Visit note: regional fire service, tunnels and tank farms

They want a radio-controlled, tracked firefighting robot with a water cannon, to go where crews can't. The operator stands up to 500 m away, often out of sight. We would build 60 a year.

**Water.** 80 litres a second at 10 bar, water or foam solution, through two hoses with Storz 75 couplings. Their spare nozzles have a 3.5 inch NH thread and must fit. The jet should sweep at least 300 degrees, and reach from 20 degrees below level to 75 above.

**Getting there.** At least 8 km/h on the flat, 30 degree ramps, and a 6 kN pull at the rear while it lays its charged hoses. It must clear 200 mm of debris between the tracks and turn on the spot.

**Size.** It passes 1.5 m gates. Their trailer takes 3.0 m of length, 1.7 m of height with the cannon parked, and 1,700 kg ready to work.

**Duty.** Two hours of hard work, then ready again within ten minutes at the scene, where there is no mains supply. It stands in radiant heat of about 10 kW/m2. In winter it waits outdoors wet, so no water may stay inside to freeze.

**Safety.** If the radio link fails, it must stop, hold itself on the ramp, and shut off the water within 10 seconds. The cannon must hold its aim against the jet without power, and must still be movable by hand.

**Money.** They will sign if we can build it for EUR 60,000 a piece. Tooling for the whole product must stay under EUR 15,000.

# The design

**What the jet asks of the vehicle**

At 10 bar water leaves at √(2 × 10⁶ / 1000) = 44.7 m/s, so 80 kg/s pushes back with 3.6 kN. The vehicle has to stand up to that. At an estimated 1,500 kg it weighs 14.7 kN, so the tracks need a friction of 0.24 to stay put. With the cannon aimed sideways and its axis 1,446 above the floor, the jet tips with 5.2 kN m. The weight resists with 14.7 × 0.535 = 7.9 kN m about the track's centre line. A light aluminium hull would cost more and stand worse, so I weld the hull from steel plate, 6 and 8 thick.

**Power without a socket**

Pulling 6 kN at 8 km/h, plus 0.75 kN of rolling resistance, takes 15 kW at the tracks. Batteries for two hours of that hold about 35 kWh, and filling them in ten minutes needs a 210 kW charger that the scene doesn't have. So a diesel it is. At 70% through the hydraulics I need 21 kW, and take 26 kW.

A single gearbox with steering clutches would be cheaper, but it doesn't drive one track backwards while the other goes forwards. I use a tandem pump, one closed circuit for each track. Each section gives 28 cm³ × 2,800 rpm = 78 l/min. An 18 cm³ motor with a 25:1 reducer then needs 71 l/min for 158 rpm at the sprocket. Twenty teeth at 52.5 pitch move 1.05 m a turn, which makes 10 km/h.

On the 30 degree ramp the tracks need 8.0 kN. At the cords' radius of 167 that is 670 N m for each drive, against 550 continuous and 1,200 peak. Pulling hoses takes 565. Both are work for minutes, but the maker must still say how long the drives bear more than 550.

The tracks are bought rubber belts, 250 wide. Steel ones would bear more heat but damage roads. The rollers sit in a rigid frame; springing them isn't worth its cost at this speed. The sprocket is in front, so forward drive also loads the idler at the rear. Its recoil spring has a rate of 205 N/mm and is squeezed by 53, giving 10.9 kN. The ramp loads the idler with about 7.5 kN. At peak torque that becomes 13.4 kN, and the idler gives way by some 12 mm.

Each track unit is a pair of laser-cut plates with a bent web. Eight M16 bolts hold it to two cross tubes, 100 x 80 x 6. A quarter of the weight on each end bends a tube with 0.66 kN m at the hull's wall, or 13 MPa, against a yield of 355. Fatigue of its welds under shocks is still to be worked out.

**The water's way up**

Both inlets join in a tee, and a DN100 stainless pipe leads forward and up through a butterfly valve. At 80 l/s it flows at 9 m/s in the 106 bore, a velocity head of 0.4 bar. An 80 bore would give 16 m/s and 1.3 bar, and every bend loses a share of that. The cannon's own waterway is 86, as a larger one would swell every bearing and casting. It runs at 13.8 m/s.

The riser stands on a foot plate with four M16 bolts. The jet acts 854 above its underside, so firing fore and aft puts 3.1 kN m on bolts 170 apart, about 9 kN each. Ribs carry this into the floor and walls.

A relief valve set to 12 bar sits ahead of the water valve, because a lost link shuts that valve against running pumps.

**Holding the aim**

The barrel loops out and back so that its line crosses both axes. The jet then has no lever on either drive, which face only friction, weight and slopes. Pan and tilt each have a swivel of the same design: a hollow spindle in a crossed roller bearing. At 12 bar the water lifts it with 8.9 kN, the jet pushes sideways with 3.9 kN, and its 0.82 kN m adds 2M/D = 13.7 kN. Together that counts as 3.9 + 13.7 + 0.44 × 8.9 = 21.5 kN, and the bearing is good for 48.6 kN at rest.

A spur gear would need a brake. A single-start worm on a wheel of 62 teeth has a lead angle of 4.8 degrees, and locks itself at a friction above tan 4.8° × cos 20° = 0.08; greased bronze has about 0.1 at rest. At 42% efficiency the 4 N m pan motor gives 104 N m, and the 6 N m tilt motor 156. I estimate the barrel's weight moment at 70 N m. Hand wheels turn the worms, and the encoders keep count without power.

Bends and valve may take up to 2 of the 10 bar, and from 8 bar water leaves at 40 m/s. A baffle of 94 in the mouth of 108 would then pass only 71 l/s. At 92 it leaves an 8 mm ring: 2,513 mm² × 40 m/s × 0.8 = 80 l/s. With 12 bar at the inlets that becomes 88 l/s and a push of 3.9 kN. A sliding sleeve shapes the jet or, with the foam tube off, fog.

**Making sixty**

The tooling limit rules out dies and injection moulds; one mould for the cannon's cover could eat most of it. Plates are laser-cut, bent and welded, rollers and axles turned, and the cannon's covers laser-sintered in nylon. The two water elbows turn too tightly for bent tube, so they are sand-cast in A356, with both centre lines in the parting plane. Engine, pumps, travel drives, valves and tracks are bought.

**Hoses, leads and assembly**

The DN16 drive hoses carry 78 l/min at 6.5 m/s and bend no tighter than 200, and they pass between the engine's sump and its stools. Belly hatches reach their unions. A coiled lead round the column serves the pan, and a second one arches over the tilt joint.

The manifold goes into the open hull before the power unit, battery and fuel tank. The nose, side panels and track units follow, then the oil tank and the roof. The cannon is built and pressure-tested on the bench and set on last. The track is tensioned through a hatch in the skirt.

**Check against the brief**

- 80 l/s at 10 bar: not shown yet. From 10 bar at the inlets 8 are left at the nozzle, and there the ring passes 2,513 mm² × 40 m/s × 0.8 = 80 l/s, but throws less far than from 10. The 0.8 and the 2 bar of loss are guesses, so a flow test, with foam solution too, must settle the baffle's size.
- Storz 75 and 3.5 inch NH: met.
- Sweep: met, 340 degrees. Up: met, 90 degrees.
- Down 20 degrees: missed straight ahead. With a riser 160 shorter the barrel would meet the bonnet at -11. Now the muzzle's lower edge is 1,446 − 1,000 × sin 20° − 67.5 × cos 20° = 1,041 up when it points ahead and 20 down, and the engine cover under it reaches 1,017. But the jet doesn't clear the bonnet. Its middle crosses the ridge, 1,105 ahead of the pan axis, at 1,446 − 1,105 × tan 20° = 1,044. The ridge is 1,025 high, and the jet is at least 50 thick, with foam up to 129. So within 25 degrees of the nose the barrel stops at -17, which also spares the aiming camera. From there to 50 degrees it stops at -20; elsewhere it reaches -30. The riser must grow by about another 60, and the barrel then park 5 degrees down to stay under 1,700. The hardest jet would then tip the vehicle at a side lean of about 12 degrees instead of 13. The price is a jet that tips harder.
- Speed: met by calculation, 10 km/h. Turning on the spot: met by calculation. At a friction of 0.7 each drive needs about 750 N m, within its short-time rating.
- Ramp and 6 kN pull: torque within the drives' peak rating, but the time they bear it is open; grip to be tested.
- Clearance: met, about 240 under the relief hose.
- Size: met, 2,610 x 1,320 x 1,690 with the barrel parked 10 degrees up.
- Mass: 1,500 kg estimated against 1,700; to be weighed.
- Two hours: met for fuel; cooling under hard pulling is to be tested. About 23 usable litres last three hours at 7.7 l/h. Refilling takes minutes.
- Heat: to be tested. Eight spray tips give 28 l/min over nose, cannon and tracks. Boiled off, that takes up 1 MW, against some 34 kW on one side. If the spray fails, the rubber tracks are the weak spot, and how long they last dry must be found out before release.
- Frost: missed in the spray lines. The check flaps hold pressure in until the crew opens the rear cock; after that two automatic valves drain the main pipes. The cock sits 13 below the last bend of its hose, which empties through it; 25 higher, it would leave water in that bend. A little water stays on top of the shut water valve, so once the hoses are off and the cock is open, the operator opens that valve by radio for a minute. But the spray hoses and the front ends of the spray tubes have no drain, and in the tubes' rear ends water stands 6 deep, below the bore of the hose tails. The spray lines need automatic drains at their low points, and tails that let the tubes run empty; their places and shape are still to be worked out.
- Lost link: the engine stops, spring brakes close, and a spring shuts off the cannon in 5 s: met for the jet if the radio notices the loss within the other 5. If the supply then rises above 12 bar, the relief valve blows off under the belly until the pumps are throttled. That water misses the 10 seconds; can the brigade bring its pumps below 12 bar within them? They can't run there throughout: at 40 l/s a 75 hose loses about 1 bar every 10 m, and the inlets need 10. Holding on the ramp is to be tested. With the jet still pushing downhill each brake needs (7.35 + 3.9) × 0.167 / 2 = 0.94 kN m, which the maker must confirm.
- Radio: rated for 1 km, with two cameras; range in tunnels to be tested.
- Hand movement: by hand wheels. The barrel's weight takes 70 / (62 × 0.42) = 2.7 N m there; the motors' drag is still to be measured. Holding aim: the worms lock by calculation; creep under the jet's vibration is to be tested.
- Cost and tooling: not costed. Quotes for the bought parts and the elbows' casting patterns must come first. Flat laser work, shared swivels, printed covers and bought drives serve both.

Firing sideways on a side slope eats into the tipping margin, so I want that tested before anyone relies on it. The hardest jet, 3.9 kN aimed 20 degrees down, tips with 3.9 × (1.446 × cos 20° + 0.535 × sin 20°) = 6.0 kN m. I estimate the centre of gravity at 500 above the floor. At a side lean of 13 degrees the weight then resists with only 14.7 × (0.535 × cos 13° − 0.5 × sin 13°) = 6.0 kN m. So a slope sensor on the vehicle board keeps the water valve shut beyond 5 degrees, and stops the tracks there if the cannon is firing. That reckons with 12 bar, but the relief valve passes its 40 l/s only at 14.5. There the jet tips with 7.2 kN m, all that the weight resists with at 5 degrees, so the controller must also shut the water valve above 12 bar. On a 30 degree ramp that lean leaves only 14.7 × (0.535 × 0.86 − 0.5 × 0.09) = 6.1 kN m, which is no margin, and with the taller riser the jet's 6.2 would tip it. The slope sensor must bar sideways fire there too, which it doesn't yet. Nobody may fire sideways on such a ramp before the tipping test has covered it.

**Before release**

The changes to the spray lines, the taller riser with its lower parking, and the bars on firing above 12 bar and sideways on ramps are not in the model below yet. Release waits for them, for the fatigue sums, quotes and tests named above, for the tipping test, which must confirm the 5 degrees, for the drive maker's word on torque, time and brakes, and for the brigade's answer about its pumps.

design.py (build123d, millimetres) builds the pieces and their assembly, and ends with product, the parts list, where each made piece names the folder of its shop programs. Its other words: bodies: what moves as one, the first standing still; joins: how the copies of a body hold; joints: a tree, each at 0 in the pose drawn; stops: copies that meet at the end of a range; couples: gears, screws, belts and cables; springs: their two ends; cables: drawn only; order: each copy with the way it comes from, and how far; show: about six seconds of the product at work; yearly: how many are made in a year; spec: the ratings, loads, sizes and flows of such a product; drives: what moves each axis; tools: tool points with their payload. Part 1 of 6:

FILE: design.py
"""Tracked firefighting robot: diesel-hydraulic chassis on two rubber tracks, with an electric pan-tilt monitor.

x runs across (+x is its left side), the nose points to -y, z is up and the floor is z = 0.
"""

import math
from functools import cache

from build123d import *


LEFT, RIGHT = SIDES = (1, -1)
CLEAR = {3: 3.4, 4: 4.5, 5: 5.5, 6: 6.6, 8: 9, 10: 11, 12: 13.5, 16: 17.5, 20: 22}  # ISO 273 clearance holes
PITCH = {3: 0.5, 4: 0.7, 5: 0.8, 6: 1, 8: 1.25, 10: 1.5, 12: 1.75, 16: 2, 20: 2.5}  # ISO 261 coarse threads
HEXAGON = {5: (8, 3.5, 4.7), 6: (10, 4, 5.2), 8: (13, 5.3, 6.8), 10: (16, 6.4, 8.4), 12: (18, 7.5, 10.8), 16: (24, 10, 14.8), 20: (30, 12.5, 18)}  # flats, head, nut
SOCKET_HEAD = {3: (5.5, 2.5), 4: (7, 3), 5: (8.5, 4), 6: (10, 5), 8: (13, 6)}  # head, key
BUTTON_HEAD = {4: (7.6, 2.2, 2.5), 5: (9.5, 2.75, 3), 6: (10.5, 3.3, 4), 8: (14, 4.4, 5)}  # head, height, key
UP = (Align.CENTER, Align.CENTER, Align.MIN)

# Hull: a welded tub under a screwed skin. HULL_X is the outer face of the walls and the inner face of the skin.
HULL_X, WALL_T, FLOOR_T, PANEL_T, NOSE_T, GRILLE_T, SEAM = 362, 6, 8, 2, 3, 4, 2
BELLY_Z, FLOOR_Y, REAR_Y, REAR_Z = 258, -12, 1830, 610
INSIDE_X, FLOOR_Z = HULL_X - WALL_T, BELLY_Z + FLOOR_T
PEAK_Y, PEAK_Z, CROWN_Z = 210, 973, 1022  # where the side's top edge turns, and the crown beside it
NOSE_RISE, ROOF_FALL, BONNET_RISE, BEVEL_RISE = 0.257, 0.182, 0.39, 0.38  # slopes of the edges, the bonnet and the bevels
BROW_X, BROW_Y, BROW_Z, CORNER_Y = 220, -512, (756, 799), -451
KNEE, CHIN = (-165, 452), (-25, 262)  # the grille's lower bend and its lower edge
CROWN_X = HULL_X - (CROWN_Z - PEAK_Z) / BEVEL_RISE
DECK_Y, TAIL_Y, ROOF_SKIRT, PANEL_Z, PANEL_RAKE, TAIL_Z = 1058, 1685, 28, 560, 0.18, 550
GRILLE_SLOTS = [(736, 716, 205, 242), (622, 603, 150, 150), (573, 553, 150, 150), (538, 515, 298, 298), (500, 476, 298, 298)]  # top, bottom, half widths
CHIN_SLOTS, SLOT_X, SLOT_SAG = [(430, 409), (385, 365)], 298, 10
BOWED_SLOTS, LAMP_WINDOW = [(696, 678), (657, 638)], (625, 560, 195, 298)
LAMP_X, LAMP_Z, LAMP_BAR_Y, LAMP_BAR, CAMERA_Z, NOSE_BLOCK = 248, 594, -258, (70, 50, 5), 612, (-70, 34)
SIGHT_AT, SIGHT_RISE, SIGHT_LEAN, SIGHT_BRACKET, SIGHT_H, SIGHT_GLAND = (-305, 188), 10, 23, (40, 36, 3), 21, (-190, 188)  # the aiming camera, on the right bevel
STRIP_AT, STRIP_SLANT, STRIP, STRIP_SCREWS = (84, 760), -20, (126, 26, 9), 112  # LED strip: along the corner facet, and height
VENT = [(358, 864), (786, 789), (812, 660), (320, 660)]
SCREEN = [(342, 892), (790, 813), (812, 813), (846, 634), (296, 634)]
SCREEN_SCREWS = [(372, 874), (571, 838), (776, 802), (814, 727), (800, 647), (571, 647), (330, 647), (327, 779)]
SCREEN_T, MESH, MESH_PITCH = 1.5, 9, 12  # hexagonal holes
MARKER_AT, MARKER, MARKER_SLANT, MARKER_SCREWS = (1188, 676), (190, 28, 12), 5, 168
RAIL_X, RAIL_D, RAIL_WALL, RAIL_DROP, RAIL_Y, RAIL_BEND, RAIL_END_X = 410, 25, 3, 44, (-28, 1655), 50, 318
POST_Y, POST_D, CLAMP_Y, CLAMP_SCREWS, MIST_Y, MIST_D, MIST_H, TIP_H = (270, 1530), 20, 1110, 52, (0, 307, 899, 1534), 12, 28, 15
CONE_AIMS, CONE_RISE, FAN_FALL, PLUG_RECESS = {MIST_Y[0]: 240, MIST_Y[2]: 145}, 35, 55, (17, 4)  # cones over the nose and at the monitor; the other tips wet the track
CROSS_Y, CROSS_TUBE, END_T, END_BOLTS, END_BOLT_Z = (380, 1400), (100, 80, 6), 20, (160, 105), 350
BULKHEAD_Y, FAN_Z, FAN_RING, DRIVE_HOLE, DRIVE_NOTCH, HOSE_X, HOSE_Z = 15, 640, (400, 404, 40), 190, (313, 74), 225, (450, 830)
LOOM_X, LOOM_Z = (0, -40), 930  # where the lamps' and the camera's leads pass the bulkhead
HEADER, HEADER_AT, HEADER_BOLTS = (100, 60, 260), (-150, 922), 130  # the coolant's header tank
GROMMET = (10, 22, 26, 2)  # bore, groove, lips and their thickness
COOLER_BOLTS = [(285, 650), (285, 860), (200, 375)]
STOOL_X, STOOL_Y, STOOL_Z, STOOL = 215, (230, 620), 390, (150, 80, 6)
PEDESTAL_X, PEDESTAL_Z, PEDESTAL_L, PEDESTAL_T, PEDESTAL_BOLTS, RIB_Y, RIB_T = 130, 592, 240, 10, (376, 170), 60, 6
LEDGE_Y, LEDGE_Z, LEDGE = (1320, 1640), 508, (40, 40, 6)
EYE_X, EYE_Z, EYE_T = 150, 320, 15
TAIL_LAMP_X, TAIL_LAMP_Z, TAIL_LEAD, BOOT, ISOLATOR_Z = 130, 540, 17, 10, 540
STOP_AT, AERIAL_AT, LOOM_AT = (190, 1194), (-170, 1250), (132, 1130)
REAR_STOP_Y = 1750  # a second stop button on the tail, reached from behind between the tracks
FUEL_FILLER, OIL_FILLER, FILLER_HOLE = (176, 900), (-90, 1450), 84  # both caps stand out of the roof
BELLY_HATCH_AT, BELLY_OPENING, BELLY_HATCH, BELLY_SCREWS = (240, 100), (170, 110), (220, 150), (196, 100)  # under each travel motor's ports
CONDUIT_D, CLIP, CLIP_SCREW, CLIP_Y, CLIP_Z = 16, (15, 3, 2), 18, (1140, 1380, 1640), 410  # P-clips hold the battery's live lead to the wall

# Tracks: 250 x 52.5 rubber tracks with steel links. Wheels are (y, z, radius) of the track's inner face.
TRACK_X, TRACK_W, LINKS, CARCASS, LUG_H, CORD = 535, 250, 96, 21, 20, 9
HORN_GAP, HORN_SPAN, HORN_H, TOOTH_HOLE = 29, 86, 26, (26, 31)
TREAD_Z = CARCASS + LUG_H
SPROCKET_AT, SPROCKET_R, TEETH, SPROCKET_T, TOOTH_H, SPROCKET_PCD, SPROCKET_BOLTS = (-7, 497), 158, 20, 20, 18, 226, 9
ROLLER_R, FRONT_R, IDLER_R, DISC_T = 59, 85, 150, 25
ROAD_Y, ROAD_PITCH, CARRIER_Y = 517, 321, 840
FRONT_AT, IDLER_AT, TOP_AT = (172, TREAD_Z + FRONT_R), (1893, TREAD_Z + IDLER_R), (1575, 480)  # the cords' loop is 96 x 52.5
ROAD_AT = [(ROAD_Y + k * ROAD_PITCH, TREAD_Z + ROLLER_R) for k in range(4)]
LOOP = [(*SPROCKET_AT, SPROCKET_R), (*FRONT_AT, FRONT_R), (*IDLER_AT, IDLER_R), (*TOP_AT, ROLLER_R)]
WHEEL_STACK, INNER_T, OUTER_T, WEB_T, WEB_Z, WEB_Y, WEB_SLOT, LUG_R = 172, 10, 6, 6, (262, 570), (215, 1920), (44, 1690), 26
FRAME_GAP = WHEEL_STACK + 1  # a wheel with its spacers drops in with this play
FRAME_X, OUTER_X = TRACK_X - WHEEL_STACK / 2 - INNER_T, TRACK_X - WHEEL_STACK / 2 + FRAME_GAP
BRACE_R, BRACE_T, BRACE_W, BRACE_WRAP, BRACE_CLEAR = 118, 10, (48, 72), (72, 250), 142  # the horseshoe round the travel drive
WHEEL_BEARING, WHEEL_SEAL, WHEEL_W, HUB_D, WAIST_D, SEAT_DEPTH = (25, 52, 15), (32, 52, 7), 144, 70, 62, 24  # 6205-2RS behind a DIN 3760 seal
AXLE_D, AXLE_END, AXLE_FLATS, AXLE_FLOAT, AXLE_THREAD = 30, 95, 20, 0.2, (12, 26)  # the axle's shoulders lie inside the wheel's, so one bearing floats
IDLER_BEARING = (25, 52, 18)  # 22205 E: 44 kN static against 10.9 kN at full recoil
SPACER_RING, SPACER_GROOVE = (24, 2), (28, 6, 2.7)  # an O-ring seals each spacer to its axle and keeps it from turning; root, middle and width of its groove
AXLE_WASHER, SKIRT_WASHER, IDLER_WASHER = (13, 35, 5), (13, 24, 2.5), (13.5, 44, 4)  # DIN 6340, ISO 7089 and ISO 7094, M12
BEARING_X = WHEEL_W / 2 - SEAT_DEPTH
SPACER_X = BEARING_X + WHEEL_BEARING[2]
IDLER_BEARING_X = SPACER_X - IDLER_BEARING[2]
YOKE_T, YOKE_BACK_T, YOKE_L, YOKE_H, RECOIL, ABUTMENT_Y, ABUTMENT_T, ROD_L, SEAT_T, SEAT_BORE = 8, 25, 185, 70, 50, 1195, 15, 600, 10, 21
RECOIL_SPRING = dict(wire=20, outer=104, active_coils=13, free_length=453, fitted_length=400)  # its 11 kN hold the idler out in a skid turn
SKIRT_X, SKIRT_T, CHEVRON_T, HATCH_T = 646, 4, 3, 3
SKIRT = [(150, 486, 24), (106, 408, 120), (72, 372, 120), (-18, 341, 30), (162, 88, 50), (1760, 88, 200), (1900, 125, 40), (1908, 250, 60), (1640, 425, 200), (1590, 500, 30), (1505, 514, 22),
         (1400, 357, 300), (1290, 276, 160), (378, 367, 20)]
CHEVRON_PANEL = [(190, 585, 12), (183, 476, 12), (382, 375, 20), (1285, 285, 155), (1391, 361, 290), (1476, 491, 15)]
CHEVRONS, CHEVRON_SLANT = [(521, 456, 236, 76, 19), (790, 434, 197, 58, 17), (1013, 416, 133, 36, 13)], -4.6  # tip, length, half height, stroke
CHEVRON_SCREWS, CHEVRON_HOLE = [(506, 492), (491, 408), (1181, 440), (1167, 345)], (507, 520)
HATCH_AT, HATCH, HATCH_BOLTS = [(815, 195), (1144, 198)], (134, 116), [(10, 49), (10, -49)]
FRAME_WINDOW, NUT_WINDOW, WELD_LAND = (150, 90, 20), (120, 90, 12), 6  # in the outer plate, behind the hatches; the stop nuts' window ends ahead of the abutment's fillet weld
WELD_NUT = (14, 6.5)  # DIN 928 M8, behind each hatch bolt
SKIRT_TAB = (150, 110, 76)  # under each roller's bolt: its length at the skirt's edge and at its own, and the height of that
# Travel drive: 165 pilot, M12 on 200 for the frame, M12 on 226 for the sprocket
DRIVE_D, DRIVE_PILOT, DRIVE_PCD, DRIVE_BOLTS, DRIVE_OUT, DRIVE_IN, DRIVE_RATIO = 200, 165, 200, 8, 201, 130, 25
DRIVE_X, DRIVE_PORT, PORT_BLOCK, PILOT_PORT = FRAME_X + INNER_T, (66, 28, -149), (36, 92, 40), 18  # the work ports look to the rear, 56 from the wall; the brake's and the leak oil's look inward
WORK_PORT, UNION_FLATS, UNION_L, FERRULE_D, DRIVE_HOSE, DRIVE_HOSE_R = (27, 16), 30, 75, 32, (16, 25.4), 200  # ISO 6149 M27 x 2; EN 853 2SN DN16 for 250 bar, and its least bend radius
SPROCKET_SEAT = TRACK_X - SPROCKET_T / 2 - DRIVE_X

# Engine bay. The pump's flange is SAE B: pilot 101.6, two bolts 146 apart.
BELL_Y, CRANK_Z, PUMP_PILOT, PUMP_BOLTS, MOUNT, MOUNT_STUD, FOOT_T, EXHAUST_AT = 770, 500, 101.6, 146, (75, 50), 37, 12, (-285, 520)
COOLER, COOLER_Z, COWL = (524, 72, 490), 640, 40
SILENCER, EXHAUST_D, LAGGING = (120, 280), 45, (15, 20)
CHARGE_Y, CHARGE_INLET, BRAKE_PORT = 241, (-75, 256), 60  # on the pump
PUMP_Y, PUMP_PORT_X, PUMP_PORT_Z, HOSE_END, HOSE_HEADINGS = (72, 176), 26, -88, (95, 85, 40), (20, 20, -35, -35)  # a swept hose end under each work port: drop, reach and bend; where each points
BRAKE_WAYS, GOVERNOR_AT, GLOW_X, GLOW_RELAY = (18, 34), (235, -470, 130), -74, (-110, 325)  # the brake valve's two nipples; on the engine, the speed actuator and the glow plugs
BATTERY, BATTERY_AT, POLES, STRAP, TRAY_T = (175, 260, 225), (-252, 905), (55, 95, 18), (40, 4, 36), 8
STRAP_PAD = (240, 5)  # length and fitted height of the sponge rubber under the battery's strap; it is 8 thick until it is squeezed
TANK_T, TANK_BASE_T, BOSS, BOSS_H, PORT, NECK_D, NECK_H = 3, 4, (32, 24), 20, 18, 60, 125  # a boss and the hole that it sits in; ports M18 x 1.5
OIL_BOSS, OIL_THREAD, OIL_BORE = (48, 40), 33, 25  # M33 x 2: the charge pump's 28 l/min flow at 1 m/s
FUEL_TANK, FUEL_AT, FUEL_PORT = (220, 240, 515), (235, 910), -55
OIL_TANK, OIL_AT, OIL_PORT, OIL_BOLTS = (620, 290, 170), (0, 1480), -95, (666, 270)
FUEL_TOP, OIL_TOP = ([(x - tank[0], y - tank[1]), port] for (x, y), tank, port in ((FUEL_FILLER, FUEL_AT, (50, -60)), (OIL_FILLER, OIL_AT, (250, -90))))  # filler and return
OIL_VENT, DIP_TUBE, DIP_Z, OIL_BAFFLE, OIL_BAFFLE_X = (170, -100), (42.4, 2.6), 45, (214, 150), 130  # the return ends 90 under the oil, and goes round a baffle to the strainer
STRAINER_STEM, STRAINER_GAUZE = (28, 80), (30, 250)  # diameter and reach of each: the gauze lies amid the tank, under the oil on a slope of 40 degrees
SUMP_BOSS_H, SUMP_HOLE = 8, 50  # the fuel tank drains at its floor, through the hull's
FUEL_BOLTS = [(x, FUEL_AT[1] + k * 142) for x in (248, 326) for k in (1, -1)]
STRAP_BOLTS = [(BATTERY_AT[0], BATTERY_AT[1] + k * (BATTERY[1] / 2 + 24)) for k in (1, -1)]
BOX, BOX_AT, BOX_WALL, BOX_LUGS, LUG_T, LID_T = (240, 160, 80), (1010, 650), 4, (270, 100), 5, 6
BOARD_T, BOARD_HOLE, MAIN_BOARD, MAIN_BOARD_X, RADIO, RADIO_X, GLAND_Z = 1.6, 3.2, (150, 110), 30, (48, 100, 24), -80, 50
PLUG_X, PLUG_Y, RADIO_PLUG = [-55 + 22 * k for k in range(6)], 40, (-68, 6)  # two rows of plugs on the board, each under its gland
GLANDS = [(x, side) for x in (RADIO_X, *(MAIN_BOARD_X + x for x in PLUG_X)) for side in SIDES]
# Water pipes: DN100 stainless, with butt-weld fittings.
PAN_Y, PIPE_D, PIPE_WALL, RISER_WALL, ELBOW_R, TEE_C, TEE_Y, MAIN_Z = 1165, 114.3, 4, 6, 152, 105, 1605, 440
INLET_X, INLET_THREAD, INLET_PITCH, INLET_END, MIST_BOSS_Y = TEE_C + ELBOW_R, 87.9, 2.309, 1868, 1400  # G3
FLANGE_T, FOOT_PLATE, VALVE_L, VALVE_FLANGE, VALVE_PCD = 20, (430, 240), 52, 220, 180  # DN100 PN16
MONITOR_FLANGE, MONITOR_PCD, MONITOR_HOLE, RISER_Z, GASKET_T = 229, 190.5, 19, 1131, 2  # 4 inch class 150
VALVE_Z = PEDESTAL_Z + FLANGE_T
DRAIN_Y, RISER_DRAIN, DRAIN_OUT = 1472, 24, (100, 1305)  # one drain under the manifold, and one just over the valve
SENSOR_Y, BLEED_Y, BLEED_Z = 1360, 1460, 355  # a cock in the rear wall lets off what the check flaps hold in
RELIEF_Y, RELIEF_STUB, RELIEF_THREAD, RELIEF_D, RELIEF_OUT, RELIEF_LEAN, RELIEF_SLOT = 1445, (50, 60.3, 9, 45), (59.6, 22), 90, (45, 85), 30, (68, 82)  # G2; it blows off under the belly
RELIEF_X = -(PIPE_D / 2 + RELIEF_STUB[3] + RELIEF_OUT[0])
RELIEF_DRAIN = (RELIEF_X, RELIEF_Y + (MAIN_Z - BELLY_Z - FLOOR_T / 2) * math.tan(math.radians(RELIEF_LEAN)))

# Monitor. Pan and tilt use the same swivel; its z runs downstream from the inlet face, and its worm lies along y.
BASE_Z, BASE_T, BASE_H, TILT_X, TILT_Z, WATERWAY = RISER_Z + GASKET_T, 24, 36, -8, 1446, 86
WASHER, SPOT_FACE = (17, 30, 3), (32, 4)  # ISO 7089 M16; the bolts come from below, and their nuts slide in under the worm's block
PILOT, PILOT_H, RING_RECESS = 97, 5, (104.6, 2.3)  # every joint of the waterway: a pilot, and an O-ring 97 x 3
NOSE_D, NOSE_H, HOUSING_D, HOUSING_H, CHAMBER_D, CHAMBER_Z, CAP_THREAD, CAP_D, CAP_H = 132, 16, 154, 82, 132, 22, 144, 141, 6  # insides
SWIVEL_BEARING, ROLLER_PCD, BEARING_Z, HUB_Z, HUB_PLAY, LOCK_H = (100, 140, 16), 119.3, 58, 32, 0.12, 12  # crossed rollers, RB 10016
SHOULDER_D, SPINDLE_FLANGE, SPINDLE_L, SPINDLE_T, CAP_Z = 108, 138, 105, 16, BEARING_Z + SWIVEL_BEARING[2]
INLET_PCD, INLET_SCREWS, INLET_GRIP, OUTLET_PCD, ELBOW_FLANGE_T = 114, 12, 9, 122, 18  # M5 upstream, M6 downstream
OUTLET_SCREWS, OUTLET_SINK, DOWEL, DOWEL_DEPTH, DOWEL_ANGLE = 12, 6.5, (6, 16), 8.5, 60  # two dowels carry the drive's torque into the elbow
DOWEL_SLOT = 8  # the spindle takes the second dowel in a radial slot of this length: its flanks carry the torque, and the dowels' distance is free
RIM_SCREWS, RIM_SCREW_ANGLE, GREASE_RECESS = 6, -30, (32, 1.5)
MODULE, WHEEL_TEETH, WHEEL_FACE, WHEEL_D, WORM_D, WORM_Z, WORM_L, BACKLASH, KEY = 2, 62, 18, 130, 24, 44, 44, 0.3, (6, 20, 3.5)
WORM_X, WORM_BEARING, TUNNEL, STUB_D, STUB_END, STUB_FLAT = (MODULE * WHEEL_TEETH + WORM_D) / 2 + 0.2, (15, 35, 11), 64, 12, 98, 11  # 7202 B, face to face
PAD, PAD_SCREWS, PAD_PILOT, PAD_T, TANG = 56, 47, 3, 6, (5, 9)  # the square flange of the motors and caps
PAD_RING, PAD_RECESS, STUB_SEAL = (35, 1.5), (39, 1.15), (12, 22, 4)  # an O-ring under each flange, and a lip seal on each shaft that leaves
SHIM = (25, 34.8, 0.5)  # DIN 988, under each worm's cap: made up from 0.3 to 1.0, for an end play under 0.05
WEEP_D, WEEP_Z, WEEP_DEPTH, GREASE_Y = 3, (11, 23.5), (7, 13), -8  # what passes the pressure seal runs out at the housing's low side
MOTOR_D, MOTOR_L, MOTOR_FLANGE_T, TILT_SHAFT, HANDWHEEL_D = 50, 100, 8, 62, 85
SPUR_TEETH, SPUR_FACE, SPUR_HUB, GEAR_PLATE_T, GUARD_R, GUARD_H, PILLAR, REBATE = 35, 12, (26, 10), 10, 42, 30, 31, (-29, 7)
SPUR_ANGLE = 11 * 360 / SPUR_TEETH - 90
TILT_WORM = -90  # the tilt worm stands a quarter short of two turns from level
TILT = (720 + TILT_WORM) / WHEEL_TEETH
PAN_Z = BASE_Z + BASE_H
ELBOW_D, ELBOW_LEAN, PAN_BEND, COVER_BOSSES, BOSS_Y = 102, 48, 56, [(54, 116), (54, 190)], 64
LOOP_X, LOOP_BEND, LOOP_S, ELBOW_S, OUTLET_D, LOOP_SWELL, GAUGE_AT, GAUGE_H = 63, 58, 80, 305, 112, 6, (-5, 270), 60
COVER, COVER_AT, COVER_WALL, COVER_ROUND, RECESS = (88, 266, 160), (28, -133, -88), 3, (24, 70, 19), (46, 30, -70, 44)  # corners: front, rear, edges
COVER_DRAIN = (52, 80)  # the boss under the cover
# The board slides into a sealed room in the cover's front, which a lid and a foam cord close toward the rear.
MONITOR_BOARD, MONITOR_BOARD_X, ROOM_Y, ROOM_MOUTH, ROOM_Z, ROOM_FRAME, GUIDE = (76, 110), 102, -50, (80, 106.6), -8, 8, 2
ROOM_LID, ROOM_SCREWS, ROOM_CORD, CORD_GROOVE = (38, 142, 3), [(90, ROOM_Z + 66), (90, ROOM_Z - 66)], 3, (3.4, 2.1)
NOZZLE_LEAD, TILT_LEAD, PAN_LEAD = (-118, 30), (89, 28), (88.5, -80)  # glands in the recess, the lid and the floor
PAN_BOX, PAN_BOX_X, PAN_BOX_Y, PAN_BOX_SCREWS, STAY_T, SWITCH_AT = (115, 78), -74, -180, [(-36, 19), (-36, -19)], 5, (18, -14)
FRONT_T, FRONT_SCREWS, VENT_SLOT = 2, [(0, 6), (76, 6)], (-39, -12, 10, 28)
LEAD_GLAND, PAN_GLAND, PAN_LEAD_D, SUPPLY_LEADS = 10, 16, 10, [(-132, 28.5), (-132, -28.5)]  # M10 x 1 and M16 x 1.5
BOX_LEAD, TERMINALS, TERMINALS_AT, TERMINAL_SCREWS = (34, -118), (76, 18, 16), (-12, -125), 64
# Nozzle: s is measured along the barrel from the tilt axis. Its inlet is 3.5 inch NH, 6 threads an inch.
NH, NH_PITCH, NIPPLE_S, BODY_S, COUPLING_D, COUPLING_S, BODY_D, SPIDER = 107.8, 4.233, 351, (322, 590), 124, 400, 120, (100, 22)
NH_GASKET, NH_RECESS = (90.5, 111.1, 5.5), 112  # NFPA 1963; the gasket is 6.35 thick until it is squeezed
FLUTES, FLUTE_D, FLUTE_DEPTH, FLUTE_S, LOCK_SCREW_S, LOCK_SCREW_ANGLE = 12, 20, 1.2, 364, 340, -30
STEM_D, STEM_S, BAFFLE_D, BAFFLE_T = 20, 586, 92, 16  # the ring gap of 8 passes 80 l/s at the 8 bar that reach it
SLEEVE_S, SLEEVE_D, RING_D, RING_S, COLLAR_THREAD, STROKE = (470, 615), 158, 172, (566, 580), 140, 25
COLLAR_S, COLLAR_D, AIR_SLOT, AIR_SLOT_S, TUBE_SCREW_S, TUBE_S, TUBE_D, TUBE_WALL = 744, 153, (74, 20), 613, 642, (630, 1000), 135, 3
ACTUATOR_H, ACTUATOR_S, ACTUATOR_SEAT, ROD_S, ROD_SEAT, KNOB_S, KNOB_ANGLE = 108, 384, 56, 490, 76, 484, -18


# ---------------------------------------------------------------- sketches and features that many pieces use

def sin(degrees):
    return math.sin(math.radians(degrees))


def cos(degrees):
    return math.cos(math.radians(degrees))


def circle_of(diameter, count, start=0):
    """The points of a bolt circle."""
    return [(diameter / 2 * cos(start + 360 * k / count), diameter / 2 * sin(start + 360 * k / count)) for k in range(count)]


def corners_of(width, height):
    """The four points of a rectangular hole pattern."""
    return [(i * width / 2, j * height / 2) for i, j in ((1, 1), (-1, 1), (-1, -1), (1, -1))]


def mirrored(half):
    """A closed outline from its right half."""
    return [*half, *((-c[0], *c[1:]) for c in reversed(half) if c[0])]


def facing(origin, way, across=None):
    """A place whose z points that way, and whose x points across."""
    return Location(Plane(origin, x_dir=across, z_dir=way))


def at(place, x=0, y=0, z=0):
    return (place * Pos(x, y, z)).position


def outward(side, x, y, z):
    """A place on that side of the robot, with z pointing outward and x to the rear."""
    return facing((side * x, y, z), (side, 0, 0), (0, 1, 0))


def upright(side, x, thickness):
    """The place of a plate that is drawn in (y, z) and has its inner face at x."""
    return Location(Plane.YZ.offset(x if side > 0 else -x - thickness))


def crosswise(y, thickness):
    """The place of a plate that is drawn in (x, z) and has its front face at y."""
    return Location(Plane.XZ.offset(-y - thickness))


def polygon(corners, chamfered=False):
    """A face through corners (u, v) or (u, v, size): size rounds that corner, or chamfers it."""
    points, runs = [Vector(*c[:2]) for c in corners], []
    for k, corner in enumerate(corners):
        p, size = points[k], corner[2] if len(corner) > 2 else 0
        back, on = (points[k - 1] - p).normalized(), (points[(k + 1) % len(points)] - p).normalized()
        half = math.acos(max(-1, min(1, back.dot(on)))) / 2
        if not size:
            runs.append([p])
        elif chamfered:
            runs.append([p + back * size, p + on * size])
        else:
            reach = size / math.tan(half)
            runs.append([p + back * reach, p + (back + on).normalized() * (size / math.sin(half) - size), p + on * reach])
    edges = []
    for run, following in zip(runs, runs[1:] + runs[:1]):
        if len(run) > 1:
            edges.append(Edge.make_three_point_arc(*run) if len(run) == 3 else Edge.make_line(*run))
        if (following[0] - run[-1]).length > 1e-6:
            edges.append(Edge.make_line(run[-1], following[0]))
    face = Face(Wire(edges))
    return face if face.normal_at().Z > 0 else -face


class Outline(BaseSketchObject):
    """A polygon whose corners (u, v, radius) are rounded."""

    def __init__(self, corners, mode=Mode.ADD):
        super().__init__(polygon(corners), mode=mode)


class Holes(BaseSketchObject):
    """Round holes of one diameter."""

    def __init__(self, points, diameter):
        super().__init__(Compound([Face(Wire.make_circle(diameter / 2)).translate((*p, 0)) for p in points]), mode=Mode.SUBTRACT)


def half_section(corners):
    """The half section of a turned piece about z, from corners (diameter, z) or (diameter, z, chamfer)."""
    return polygon([(d / 2, *rest) for d, *rest in corners], chamfered=True).rotate(Axis.X, 90)


def ring_section(bore, outside, z0, z1, edge=0):
    """The half section of a plain ring or disc."""
    return half_section([(bore, z0, edge * bool(bore)), (outside, z0, edge), (outside, z1, edge), (bore, z1, edge * bool(bore))])


def bent_section(path, thickness, radius):
    """The corners of a strip that is bent along path; the metal lies to the left of it."""
    points, near, far = [Vector(*p) for p in path], [], []
    ways = [(b - a).normalized() for a, b in zip(points, points[1:])]
    for k, p in enumerate(points):
        a, b = ways[max(k - 1, 0)], ways[min(k, len(ways) - 1)]
        q, turn = p + Vector(-a.Y - b.Y, a.X + b.X) * (thickness / (1 + a.dot(b))), a.cross(b).Z
        near.append((p.X, p.Y, 0 if abs(turn) < 1e-9 else radius + thickness * (turn > 0)))
        far.append((q.X, q.Y, 0 if abs(turn) < 1e-9 else radius + thickness * (turn < 0)))
    return near + far[::-1]


def folded(panels, thickness, radius, outside):
    """Sheet folded from flat panels, each given by its corners on the inner face; an edge that two panels share is a bend."""
    panels = [[Vector(p) for p in panel] for panel in panels]
    normal = lambda panel: sum((a.cross(b) for a, b in zip(panel, panel[1:] + panel[:1])), Vector()).normalized()
    rim = lambda panel: list(zip(panel, panel[1:] + panel[:1]))
    if normal(panels[0]).dot(Vector(outside)) < 0:
        panels[0].reverse()
    bends, setback = [], {}
    for j in range(1, len(panels)):
        if any(edge in rim(panels[j]) for panel in panels[:j] for edge in rim(panel)):
            panels[j].reverse()
        i, m = next((i, m) for i in range(j) for m, (a, b) in enumerate(rim(panels[i])) if (b, a) in rim(panels[j]))
        n, angle = rim(panels[j]).index(rim(panels[i])[m][::-1]), normal(panels[i]).get_angle(normal(panels[j]))
        a, b = rim(panels[i])[m]
        hollow = normal(panels[i]).cross(normal(panels[j])).dot(b - a) < 0
        setback[i, m] = setback[j, n] = (radius + thickness * hollow) * math.tan(math.radians(angle / 2))
        bends.append((i, m, j, n, -angle if hollow else angle))
    flats = []
    for i, panel in enumerate(panels):
        up = normal(panel)
        seam = lambda a, b: 0.3 * any((b, a) in rim(other) for other in panels)
        lines = [(a + up.cross(b - a).normalized() * setback.get((i, m), seam(a, b)), (b - a).normalized()) for m, (a, b) in enumerate(rim(panel))]
        flats.append([p + u * ((q - p).cross(v).dot(up) / u.cross(v).dot(up)) for (p, u), (q, v) in zip(lines[-1:] + lines[:-1], lines)])
    solids = [Solid.extrude(Face(Wire.make_polygon(flat)), normal(flat) * thickness) for flat in flats]
    for i, m, j, n, angle in bends:
        (a, b), (c, d), up = rim(flats[i])[m], rim(flats[j])[n], normal(flats[i])
        way = (b - a).normalized()
        relief = [thickness * ((i, (m + k) % len(flats[i])) in setback) for k in (-1, 1)]  # where two bends meet
        a, b = a + way * (max((d - a).dot(way), 0) + relief[0]), b + way * (min((c - b).dot(way), 0) - relief[1])
        axis = Axis(a - up * radius, way) if angle > 0 else Axis(a + up * (radius + thickness), -way)
        solids.append(Solid.revolve(Face(Wire.make_polygon([a, b, b + up * thickness, a + up * thickness])), abs(angle), axis))
    return solids[0].fuse(*solids[1:], tol=1e-5).clean()


def drill(places, diameter, depth, point=180):
    """Holes that go in at these places along their -z; point: the angle of the drill's cone."""
    tip = round(diameter / 2 * cos(point / 2) / sin(point / 2), 3)
    hole = Solid.revolve(half_section([(0, 0), (diameter, 0), (diameter, -depth), (0, -depth - tip)]), 360, Axis.Z)
    add([hole.moved(p if isinstance(p, Location) else Location(p)) for p in places], mode=Mode.SUBTRACT)


def tap(places, size, depth):
    """Blind tapped holes: the thread at its major diameter, and the core hole three pitches deeper."""
    drill(places, size, depth)
    drill(places, round(size - PITCH[size] + 0.001, 1), depth + 3 * PITCH[size], point=140)


def dowel_holes(places):
    """Blind reamed holes; the drill goes 1 deeper."""
    drill(places, DOWEL[0], DOWEL_DEPTH)
    drill(places, DOWEL[0] - 0.2, DOWEL_DEPTH + 1, point=140)


def rod(diameter, start, end, mode=Mode.ADD):
    """A cylinder from one point to another."""
    way = Vector(end) - Vector(start)
    add(Solid.make_cylinder(diameter / 2, way.length, Plane(start, z_dir=way)), mode=mode)


def block(low, high, radius=0, mode=Mode.ADD):
    """A box between two corners, with all edges rounded."""
    box = Solid.make_box(*(b - a for a, b in zip(low, high)), Plane(low))
    add(box.fillet(radius, box.edges()) if radius else box, mode=mode)


# ---------------------------------------------------------------- standard parts

def hexagon(size, height):
    flats = HEXAGON[size][0]
    extrude(polygon(circle_of(flats / cos(30), 6)), height)
    revolve(half_section([(0, 0), (flats, 0), (1.2 * flats, 0.08 * flats), (1.2 * flats, height - 0.08 * flats), (flats, height), (0, height)]), Axis.Z, mode=Mode.INTERSECT)


def shank(size, length):
    revolve(half_section([(0, 0), (size, 0), (size, -length, min(0.6, 0.12 * size)), (0, -length)]), Axis.Z)


def key_socket(flats, top, depth):
    extrude(polygon(circle_of(flats / cos(30), 6)).translate((0, 0, top)), -depth, mode=Mode.SUBTRACT)


@cache
def make_hex_bolt(size, length):
    with BuildPart() as bolt:
        hexagon(size, HEXAGON[size][1])
        shank(size, length)
    return bolt.part


@cache
def make_nut(size):
    with BuildPart() as nut:
        hexagon(size, HEXAGON[size][2])
        Hole(size / 2)
    return nut.part


@cache
def make_cap_screw(size, length):
    head, key = SOCKET_HEAD[size]
    with BuildPart() as screw:
        revolve(half_section([(0, 0), (head, 0), (head, size, 0.1 * size), (0, size)]), Axis.Z)
        key_socket(key, size, 0.55 * size)
        shank(size, length)
    return screw.part


@cache
def make_button_screw(size, length):
    head, height, key = BUTTON_HEAD[size]
    with BuildPart() as screw:
        revolve(half_section([(0, 0), (head, 0), (head, 0.15 * height), (0.85 * head, 0.55 * height), (1.25 * key, height), (0, height)]), Axis.Z)
        key_socket(key, height, 0.6 * height)
        shank(size, length)
    return screw.part


@cache
def make_set_screw(size, length):
    with BuildPart() as screw:
        shank(size, length)
        key_socket(size / 2, 0, 0.5 * size)
    return screw.part


@cache
def make_ring(bore, outside, width):
    """A washer, gasket or other plain ring."""
    with BuildPart() as ring:
        revolve(ring_section(bore, outside, 0, width), Axis.Z)
    return ring.part


@cache
def make_dowel(diameter, length):
    with BuildPart() as dowel:
        revolve(ring_section(0, diameter, 0, length, 0.1 * diameter), Axis.Z)
    return dowel.part


@cache
def make_p_clip():
    """Its foot lies on z = 0 with the screw at the origin, and its lined loop runs along y."""
    width, lined, foot = CLIP
    middle = (CLIP_SCREW, CONDUIT_D / 2 + lined)
    with BuildPart() as clip:
        with BuildSketch(Plane.XZ):
            Outline([(-8, 0), (CLIP_SCREW, 0), (CLIP_SCREW, foot), (-8, foot)])
            with Locations(middle):
                Circle(CONDUIT_D / 2 + lined - 0.1)
            Holes([middle], CONDUIT_D + 0.2)
        extrude(amount=width / 2, both=True)
        drill([(0, 0, foot)], CLEAR[6], foot)
    return clip.part


def balls(bore, outside, width, play=0, mode=Mode.ADD):
    """The room that a bearing's balls sweep."""
    with Locations((0, 0, width / 2)):
        Torus((bore + outside) / 4, 0.135 * (outside - bore) + play, mode=mode)


@cache
def make_inner_ring(bore, outside, width):
    land = bore + 0.32 * (outside - bore)
    with BuildPart() as ring:
        revolve(half_section([(bore, 0, 0.5), (land, 0), (land, width), (bore, width, 0.5)]), Axis.Z)
        balls(bore, outside, width, 0.03, Mode.SUBTRACT)
    return ring.part


@cache
def make_outer_ring(bore, outside, width):
    """The outer ring with the balls and seals, which lie back from its faces."""
    land, lip = bore + 0.32 * (outside - bore) + 0.1, outside - 0.28 * (outside - bore)
    with BuildPart() as ring:
        revolve(half_section([(land, 0.5), (lip, 0.5), (lip, 0), (outside, 0, 0.5), (outside, width, 0.5), (lip, width), (lip, width - 0.5), (land, width - 0.5)]), Axis.Z)
        balls(bore, outside, width)
    return ring.part


@cache
def make_shaft_seal(bore, outside, width):
    """A rubber-covered lip seal; its closed side is up, and its lip is drawn 0.1 into the shaft."""
    with BuildPart() as seal:
        revolve(half_section([(outside, 0), (outside, width, 0.3), (bore + 0.6, width), (bore + 0.6, 0.5 * width), (bore - 0.2, 0.25 * width), (bore + 1, 0.1 * width), (bore + 3, 0.1 * width),
                              (bore + 3, 0.7 * width), (outside - 3, 0.7 * width), (outside - 3, 0)]), Axis.Z)
    return seal.part


@cache
def make_o_ring(bore, cord):
    with BuildPart() as ring:
        Torus((bore + cord) / 2, cord / 2)
    return ring.part


# ---------------------------------------------------------------- hull

def edge_z(y):
    """The height of the side's top edge."""
    return PEAK_Z + (y - PEAK_Y) * (NOSE_RISE if y < PEAK_Y else -ROOF_FALL)


def roof_z(y):
    return edge_z(y) + CROWN_Z - PEAK_Z


def below_edge(drop, *ys):
    return [(y, edge_z(y) - drop) for y in ys]


def seam_y(top_y, z):
    """The panels' seams lean forward on their way down."""
    return top_y - PANEL_RAKE * (edge_z(top_y) - z)


def slope_y(z):
    """The grille's inner face."""
    (y0, z0), (y1, z1) = ((BROW_Y, BROW_Z[0]), KNEE) if z >= KNEE[1] else (KNEE, CHIN)
    return y0 + (y1 - y0) * (z - z0) / (z1 - z0)


def nose_points():
    """The corners of the nose's facets on the left side."""
    bonnet = lambda y: BROW_Z[1] + BONNET_RISE * (y - BROW_Y)
    over = lambda x, y: bonnet(y) - edge_z(y) - BEVEL_RISE * (HULL_X - x)
    share = over(BROW_X, BROW_Y) / (over(BROW_X, BROW_Y) - over(HULL_X, CORNER_Y))
    x, y = BROW_X + share * (HULL_X - BROW_X), BROW_Y + share * (CORNER_Y - BROW_Y)
    ridge_y = BROW_Y + (CROWN_Z - BROW_Z[1]) / BONNET_RISE
    return dict(brow_low=(BROW_X, BROW_Y, BROW_Z[0]), brow=(BROW_X, BROW_Y, BROW_Z[1]), crease=(x, y, bonnet(y)), corner=(HULL_X, CORNER_Y, edge_z(CORNER_Y)),
                jaw=(HULL_X, CORNER_Y, BROW_Z[0] + (KNEE[1] - BROW_Z[0]) * (CORNER_Y - BROW_Y) / (KNEE[0] - BROW_Y)), knee=(HULL_X, *KNEE), chin=(HULL_X, *CHIN),
                ridge=(HULL_X - (CROWN_Z - edge_z(ridge_y)) / BEVEL_RISE, ridge_y, CROWN_Z), crown=(CROWN_X, PEAK_Y, CROWN_Z), peak=(HULL_X, PEAK_Y, PEAK_Z))


def nose(side, *names):
    return [(side * x, y, z) for x, y, z in map(nose_points().get, names)]


def across_nose(*names):
    return nose(LEFT, *names) + nose(RIGHT, *reversed(names))


CHEEK_SCREWS = [(25, 300), (60, 360), (118, 625), *below_edge(44, 50, 150)]
SIDE_SCREWS = [(200, 585), (571, 585), (960, 585), *below_edge(44, 640, 1000)]
REAR_SCREWS = [(1050, 585), (1640, 585), (1401, 692), (1300, 585)]
COVER_SCREWS, DECK_SCREWS, TAIL_SCREWS = below_edge(15, 284, 883), below_edge(15, 1330, 1600), [(1715, 640), (1795, 580)]
ROOF_ANGLE = math.degrees(math.atan(ROOF_FALL))
CLAMP_BOLTS = [(CLAMP_Y + k * CLAMP_SCREWS / 2 * sin(ROOF_ANGLE), edge_z(CLAMP_Y) - RAIL_DROP + k * CLAMP_SCREWS / 2 * cos(ROOF_ANGLE)) for k in (1, -1)]
POST_BOLTS, RAIL_ENTRY = below_edge(RAIL_DROP, *POST_Y), below_edge(RAIL_DROP, RAIL_Y[1])
MARKER_HOLES = [(MARKER_AT[0] + k * MARKER_SCREWS / 2 * cos(MARKER_SLANT), MARKER_AT[1] + k * MARKER_SCREWS / 2 * sin(MARKER_SLANT)) for k in (1, -1)]
HEADER_SCREWS = [(HEADER_AT[0] + k * HEADER_BOLTS / 2, HEADER_AT[1]) for k in (1, -1)]
CLIP_SCREWS, BELLY_HATCHES = [(y, CLIP_Z + CLIP_SCREW) for y in CLIP_Y], [(side * BELLY_HATCH_AT[0], BELLY_HATCH_AT[1]) for side in SIDES]
BELLY_BOLTS = [(x + dx, y + dy) for x, y in BELLY_HATCHES for dx, dy in corners_of(*BELLY_SCREWS)]


@cache
def make_side_wall():
    """: it carries the skin, and both sides use it."""
    with BuildPart() as wall:
        with BuildSketch():
            Outline([(FLOOR_Y + 4, BELLY_Z - 6), (REAR_Y, BELLY_Z - 6), (REAR_Y, REAR_Z - 5), *below_edge(4, TAIL_Y, PEAK_Y, -140), (-140, 440, 20)])
            Outline([(335, 899, 6), (790, 818, 6), (817, 818, 6), (853, 629, 6), (289, 629, 6)], mode=Mode.SUBTRACT)  # behind the screen
            with Locations(*[(y, FLOOR_Z + CROSS_TUBE[1] / 2) for y in CROSS_Y]):
                RectangleRounded(CROSS_TUBE[0] + 0.3, CROSS_TUBE[1] + 0.3, 2 * CROSS_TUBE[2], mode=Mode.SUBTRACT)
            with Locations((520, 470)):
                RectangleRounded(220, 110, 30, mode=Mode.SUBTRACT)  # cooling air leaves here too
            Holes([SPROCKET_AT], DRIVE_HOLE)
            Holes([MARKER_AT], 12)
            Holes(MARKER_HOLES, 4)  # M4
            Holes(POST_BOLTS, CLEAR[8])
            Holes(RAIL_ENTRY, RAIL_D + 5)
            Holes(CHEEK_SCREWS + SIDE_SCREWS + REAR_SCREWS + COVER_SCREWS + DECK_SCREWS + TAIL_SCREWS + CLAMP_BOLTS + CLIP_SCREWS, 6)  # M6
            Holes(BOX_SCREWS, 5)  # M5
        extrude(amount=WALL_T)
    return wall.part


@cache
def make_floor():
    with BuildPart() as floor:
        with BuildSketch():
            Outline(mirrored([(INSIDE_X, FLOOR_Y), (INSIDE_X, REAR_Y)]))
            Holes(FUEL_BOLTS + STRAP_BOLTS + BELLY_BOLTS, 8)  # M8
            Holes([EXHAUST_AT], 70)
            Holes([(0, 560), (0, DRAIN_Y), (0, 1700)], 40)  # oil change, the manifold's drain, and bilge drain
            Holes([DRAIN_OUT], 12.5)  # it holds the end of the riser's drain hose
            Holes([FUEL_AT], SUMP_HOLE)
            with Locations(RELIEF_DRAIN):
                SlotOverall(*reversed(RELIEF_SLOT), rotation=90, mode=Mode.SUBTRACT)
            with Locations(*BELLY_HATCHES):
                RectangleRounded(*BELLY_OPENING, 20, mode=Mode.SUBTRACT)
        extrude(amount=FLOOR_T)
    return floor.part


@cache
def make_belly_hatch():
    """. A spanner reaches the travel motor's hose ends through its opening."""
    with BuildPart() as hatch:
        with BuildSketch():
            RectangleRounded(*BELLY_HATCH, 12)
            Holes(corners_of(*BELLY_SCREWS), CLEAR[8])
        extrude(amount=HATCH_T)
    return hatch.part


@cache
def make_rear_wall():
    with BuildPart() as wall:
        with BuildSketch():
            Outline(mirrored([(INSIDE_X, FLOOR_Z), (INSIDE_X, REAR_Z - 5)]))
            Holes([(side * INLET_X, MAIN_Z) for side in SIDES], INLET_THREAD + 4)
            Holes([(side * TAIL_LAMP_X, TAIL_LAMP_Z) for side in SIDES], CLEAR[8])
            Holes([(side * TAIL_LAMP_X, TAIL_LAMP_Z - TAIL_LEAD) for side in SIDES], 11)
            Holes([(0, ISOLATOR_Z)], 22.5)
            Holes([(0, BLEED_Z)], PORT + 0.5)
        extrude(amount=WALL_T)
    return wall.part


@cache
def make_bulkhead():
    """: it carries the cooler and the header tank, and keeps the bay's hot air from the cooler's inlet."""
    top, (x, half), z = edge_z(BULKHEAD_Y) - 8, DRIVE_NOTCH, SPROCKET_AT[1]
    with BuildPart() as plate:
        with BuildSketch():
            Outline(mirrored([(INSIDE_X, FLOOR_Z), (INSIDE_X, z - half), (x, z - half, 8), (x, z + half, 8), (INSIDE_X, z + half), (INSIDE_X, top), (160, top + 72)]))
            Holes([(0, FAN_Z)], FAN_RING[1] + 2)
            Holes([(side * x, z) for x, z in COOLER_BOLTS for side in SIDES] + HEADER_SCREWS, 6)  # M6
            Holes([(x, LOOM_Z) for x in LOOM_X], GROMMET[1])
            Holes([(side * HOSE_X, z) for z in HOSE_Z for side in SIDES], 44)
        extrude(amount=WALL_T)
    return plate.part


@cache
def make_grommet():
    bore, groove, lip, t = GROMMET
    with BuildPart() as grommet:
        revolve(half_section([(bore, -t), (lip, -t, 1), (lip, 0), (groove, 0), (groove, WALL_T), (lip, WALL_T), (lip, WALL_T + t, 1), (bore, WALL_T + t)]), Axis.Z)
    return grommet.part


@cache
def make_cross_tube():
    width, height, wall = CROSS_TUBE
    with BuildPart() as tube:
        with BuildSketch(Plane.YZ):
            RectangleRounded(width, height, 2 * wall)
            RectangleRounded(width - 2 * wall, height - 2 * wall, wall, mode=Mode.SUBTRACT)
        extrude(amount=FRAME_X - END_T, both=True)
    return tube.part


@cache
def make_end_plate():
    with BuildPart() as plate:
        with BuildSketch():
            with Locations((0, -8)):
                RectangleRounded(END_BOLTS[0] + 56, END_BOLTS[1] + 72, 15)
            Holes(corners_of(*END_BOLTS), 16)  # M16
            Holes([(0, -40)], 16.5)  # vents the tube
        extrude(amount=END_T)
    return plate.part


@cache
def make_engine_stool():
    span, width, t = STOOL
    height = STOOL_Z - FLOOR_Z
    with BuildPart() as stool:
        with BuildSketch(Plane.XZ):
            Outline(bent_section([(span / 2, -height), (span / 2, 0), (-span / 2, 0), (-span / 2, -height)], t, 8))
        extrude(amount=width / 2, both=True)
        drill([(0, 0, 0)], CLEAR[12], t)
    return stool.part


@cache
def make_pedestal_cheek():
    with BuildPart() as cheek:
        with BuildSketch(Plane.XZ):
            Outline(bent_section([(PEDESTAL_BOLTS[0] / 2 + 27, 0), (PEDESTAL_X, 0), (PEDESTAL_X, FLOOR_Z - PEDESTAL_Z)], PEDESTAL_T, 12))
        extrude(amount=PEDESTAL_L / 2, both=True)
        drill([(PEDESTAL_BOLTS[0] / 2, k * PEDESTAL_BOLTS[1] / 2, 0) for k in (1, -1)], CLEAR[16], PEDESTAL_T)
    return cheek.part


@cache
def make_pedestal_rib():
    x, top, seat = PEDESTAL_X + PEDESTAL_T, PEDESTAL_Z - PEDESTAL_T, 70  # its top is welded under the cheek's flange, beside the nut
    with BuildPart() as rib:
        with BuildSketch():
            Outline([(x + 15, FLOOR_Z), (INSIDE_X - 15, FLOOR_Z), (INSIDE_X, FLOOR_Z + 15), (INSIDE_X, 370), (x + seat, 510, 40), (x + seat, top), (x + 15, top), (x, top - 15), (x, FLOOR_Z + 15)])
            Holes([(230, 360)], 80)  # hoses pass here
        extrude(amount=RIB_T)
    return rib.part

@cache
def make_tank_ledge():
    width, height, t = LEDGE
    length = LEDGE_Y[1] - LEDGE_Y[0]
    with BuildPart() as ledge:
        with BuildSketch(Plane.YZ):
            Outline([(0, 0), (width, 0), (width, t), (t, t), (t, height), (0, height)])
        extrude(amount=length / 2, both=True)
        drill([(k * OIL_BOLTS[1] / 2, INSIDE_X - OIL_BOLTS[0] / 2, t) for k in (1, -1)], 6, t)  # M6
    return ledge.part


@cache
def make_towing_eye():
    with BuildPart() as eye:
        with BuildSketch():
            Outline([(0, -45), (85, -30, 28), (85, 30, 28), (0, 45)])
            Holes([(52, 0)], 28)
        extrude(amount=EYE_T)
    return eye.part


@cache
def make_cheek():
    with BuildPart() as cheek:
        with BuildSketch():
            Outline([*(p[1:] for p in nose(LEFT, "peak", "corner", "jaw", "knee", "chin")), (seam_y(PEAK_Y, CHIN[1]), CHIN[1])])
            with Locations((SPROCKET_AT[0] + DRIVE_HOLE, SPROCKET_AT[1])):
                SlotCenterToCenter(2 * DRIVE_HOLE, DRIVE_HOLE, mode=Mode.SUBTRACT)  # open to the rear, so that the nose draws off past the travel motors
            Holes(CHEEK_SCREWS, CLEAR[6])
        extrude(amount=NOSE_T)
    return cheek.part


def slope_plane(z):
    """A sketch plane on the grille's inner face: x across, y up the slope from z = 0, the normal outward."""
    run = slope_y(z + 1) - slope_y(z)
    return Plane((0, slope_y(z) - run * z, 0), (1, 0, 0), (0, -1, run)), math.hypot(1, run)


def strip_place(side):
    """The LED strip on the outside of the corner facet."""
    a, b = (Vector(x, y, 0) for x, y, _ in nose(side, "brow", "corner"))
    along = (b - a).normalized()
    normal = along.cross(Vector(0, 0, side))
    return facing(a + along * STRIP_AT[0] + normal * GRILLE_T + Vector(0, 0, STRIP_AT[1]), normal, along * cos(STRIP_SLANT) + Vector(0, 0, sin(STRIP_SLANT)))


@cache
def make_grille():
    panels = [across_nose("brow_low", "jaw", "knee"), across_nose("knee", "chin"), across_nose("brow_low", "brow"), *(nose(side, "brow_low", "brow", "crease", "corner", "jaw") for side in SIDES)]
    with BuildPart() as grille:
        add(folded(panels, GRILLE_T, 4, (0, -1, -1)))
        plane, k = slope_plane(600)
        with BuildSketch(plane):
            for top, bottom, top_x, bottom_x in GRILLE_SLOTS:
                Outline(mirrored([(top_x, k * top, 2), (bottom_x, k * bottom, 2)]))
            top, bottom, inner, outer = LAMP_WINDOW
            for side in SIDES:
                Outline([(side * x, k * z, 2) for x, z in ((inner, top), (outer, top), (outer, bottom), (inner, bottom))])
            for (top, bottom), (top_sag, bottom_sag) in zip(BOWED_SLOTS, ((0, SLOT_SAG), (SLOT_SAG, 0))):
                with BuildLine():
                    for z, sag in ((top, top_sag), (bottom, bottom_sag)):
                        ends = (-SLOT_X, k * z), (SLOT_X, k * z)
                        ThreePointArc(ends[0], (0, k * (z - sag)), ends[1]) if sag else Line(*ends)
                    for side in SIDES:
                        Line((side * SLOT_X, k * top), (side * SLOT_X, k * bottom))
                make_face()
        extrude(amount=GRILLE_T, mode=Mode.SUBTRACT)
        plane, k = slope_plane(400)
        with BuildSketch(plane):
            for top, bottom in CHIN_SLOTS:
                Outline(mirrored([(SLOT_X, k * top, 2), (SLOT_X, k * bottom, 2)]))
        extrude(amount=GRILLE_T, mode=Mode.SUBTRACT)
        drill([strip_place(side) * Pos(x, 0) for side in SIDES for x in (-STRIP_SCREWS / 2, STRIP_SCREWS / 2)], 4, GRILLE_T)  # M4
        drill([strip_place(side) for side in SIDES], 8, GRILLE_T)
    return grille.part


@cache
def make_bonnet():
    with BuildPart() as bonnet:
        add(folded([across_nose("brow", "crease", "ridge"), across_nose("ridge", "crown")], NOSE_T, 3, (0, 0, 1)))
        drill([(*SIGHT_GLAND, CROWN_Z + NOSE_T)], LEAD_GLAND + 0.3, NOSE_T)
    return bonnet.part


SIGHT_SEAT = Rot(-SIGHT_LEAN, 0, 0) * facing((0, 0, SIGHT_H), (0, -1, 0), (1, 0, 0))


@cache
def make_camera_bracket():
    """. Its foot points forward, under the camera, and its upright leans back."""
    width, leg, t = SIGHT_BRACKET
    with BuildPart() as bracket:
        with BuildSketch(Plane.YZ):
            Outline(bent_section([(-leg, t), (t * math.tan(math.radians(SIGHT_LEAN)), t), (leg * sin(SIGHT_LEAN), leg * cos(SIGHT_LEAN))][::-1], t, t))
        extrude(amount=width / 2, both=True)
        drill([SIGHT_SEAT], CLEAR[8], t)
    return bracket.part


def bevel_plane(side):
    """The left bevel lies on its inner face; the right one is the same plate turned over."""
    corner, peak, crown = map(Vector, nose(side, "corner", "peak", "crown"))
    normal = (peak - corner).cross(crown - corner).normalized()
    return Plane(corner - normal * (NOSE_T if side < 0 else 0), peak - corner, normal)


@cache
def make_bevel():
    with BuildPart() as bevel:
        with BuildSketch():
            Outline([tuple(bevel_plane(LEFT).to_local_coords(Vector(p)))[:2] for p in nose(LEFT, "corner", "peak", "crown", "ridge", "crease")])
        extrude(amount=NOSE_T)
    return bevel.part


@cache
def make_lamp_bar():
    height, depth, t = LAMP_BAR
    with BuildPart() as bar:
        with BuildSketch(Plane.YZ):
            Outline([(0, 0), (depth, 0), (depth, t), (t, t), (t, height), (0, height)])
        extrude(amount=HULL_X, both=True)
        drill([facing((x, 0, height / 2 + z - LAMP_Z), (0, -1, 0)) for x, z in ((LAMP_X, LAMP_Z), (-LAMP_X, LAMP_Z), (0, CAMERA_Z))], CLEAR[8], t)
        drill([(NOSE_BLOCK[0] + k * TERMINAL_SCREWS / 2, NOSE_BLOCK[1], t) for k in (1, -1)], CLEAR[3], t)
    return bar.part


def panel_outline(front_y, rear_y, rake):
    """A side panel between two seams, under the roof's skirt."""
    ends = [(seam_y(front_y, z) + SEAM, z) for z in (edge_z(front_y) - ROOF_SKIRT, PANEL_Z)] + [(seam_y(rear_y, z) if rake else rear_y, z) for z in (PANEL_Z, edge_z(rear_y) - ROOF_SKIRT)]
    top = lambda y: (y, PEAK_Z - ROOF_FALL * (y - PEAK_Y) - ROOF_SKIRT - 1)
    return [top(ends[0][0]), ends[1], ends[2], top(ends[3][0])]


@cache
def make_side_panel():
    with BuildPart() as panel:
        with BuildSketch():
            Outline(panel_outline(PEAK_Y, DECK_Y, True))
            Outline([(*c, 3) for c in VENT], mode=Mode.SUBTRACT)
            Holes(SIDE_SCREWS, CLEAR[6])
            Holes(SCREEN_SCREWS, CLEAR[5])
            Holes(POST_BOLTS[:1], CLEAR[8])
        extrude(amount=PANEL_T)
    return panel.part
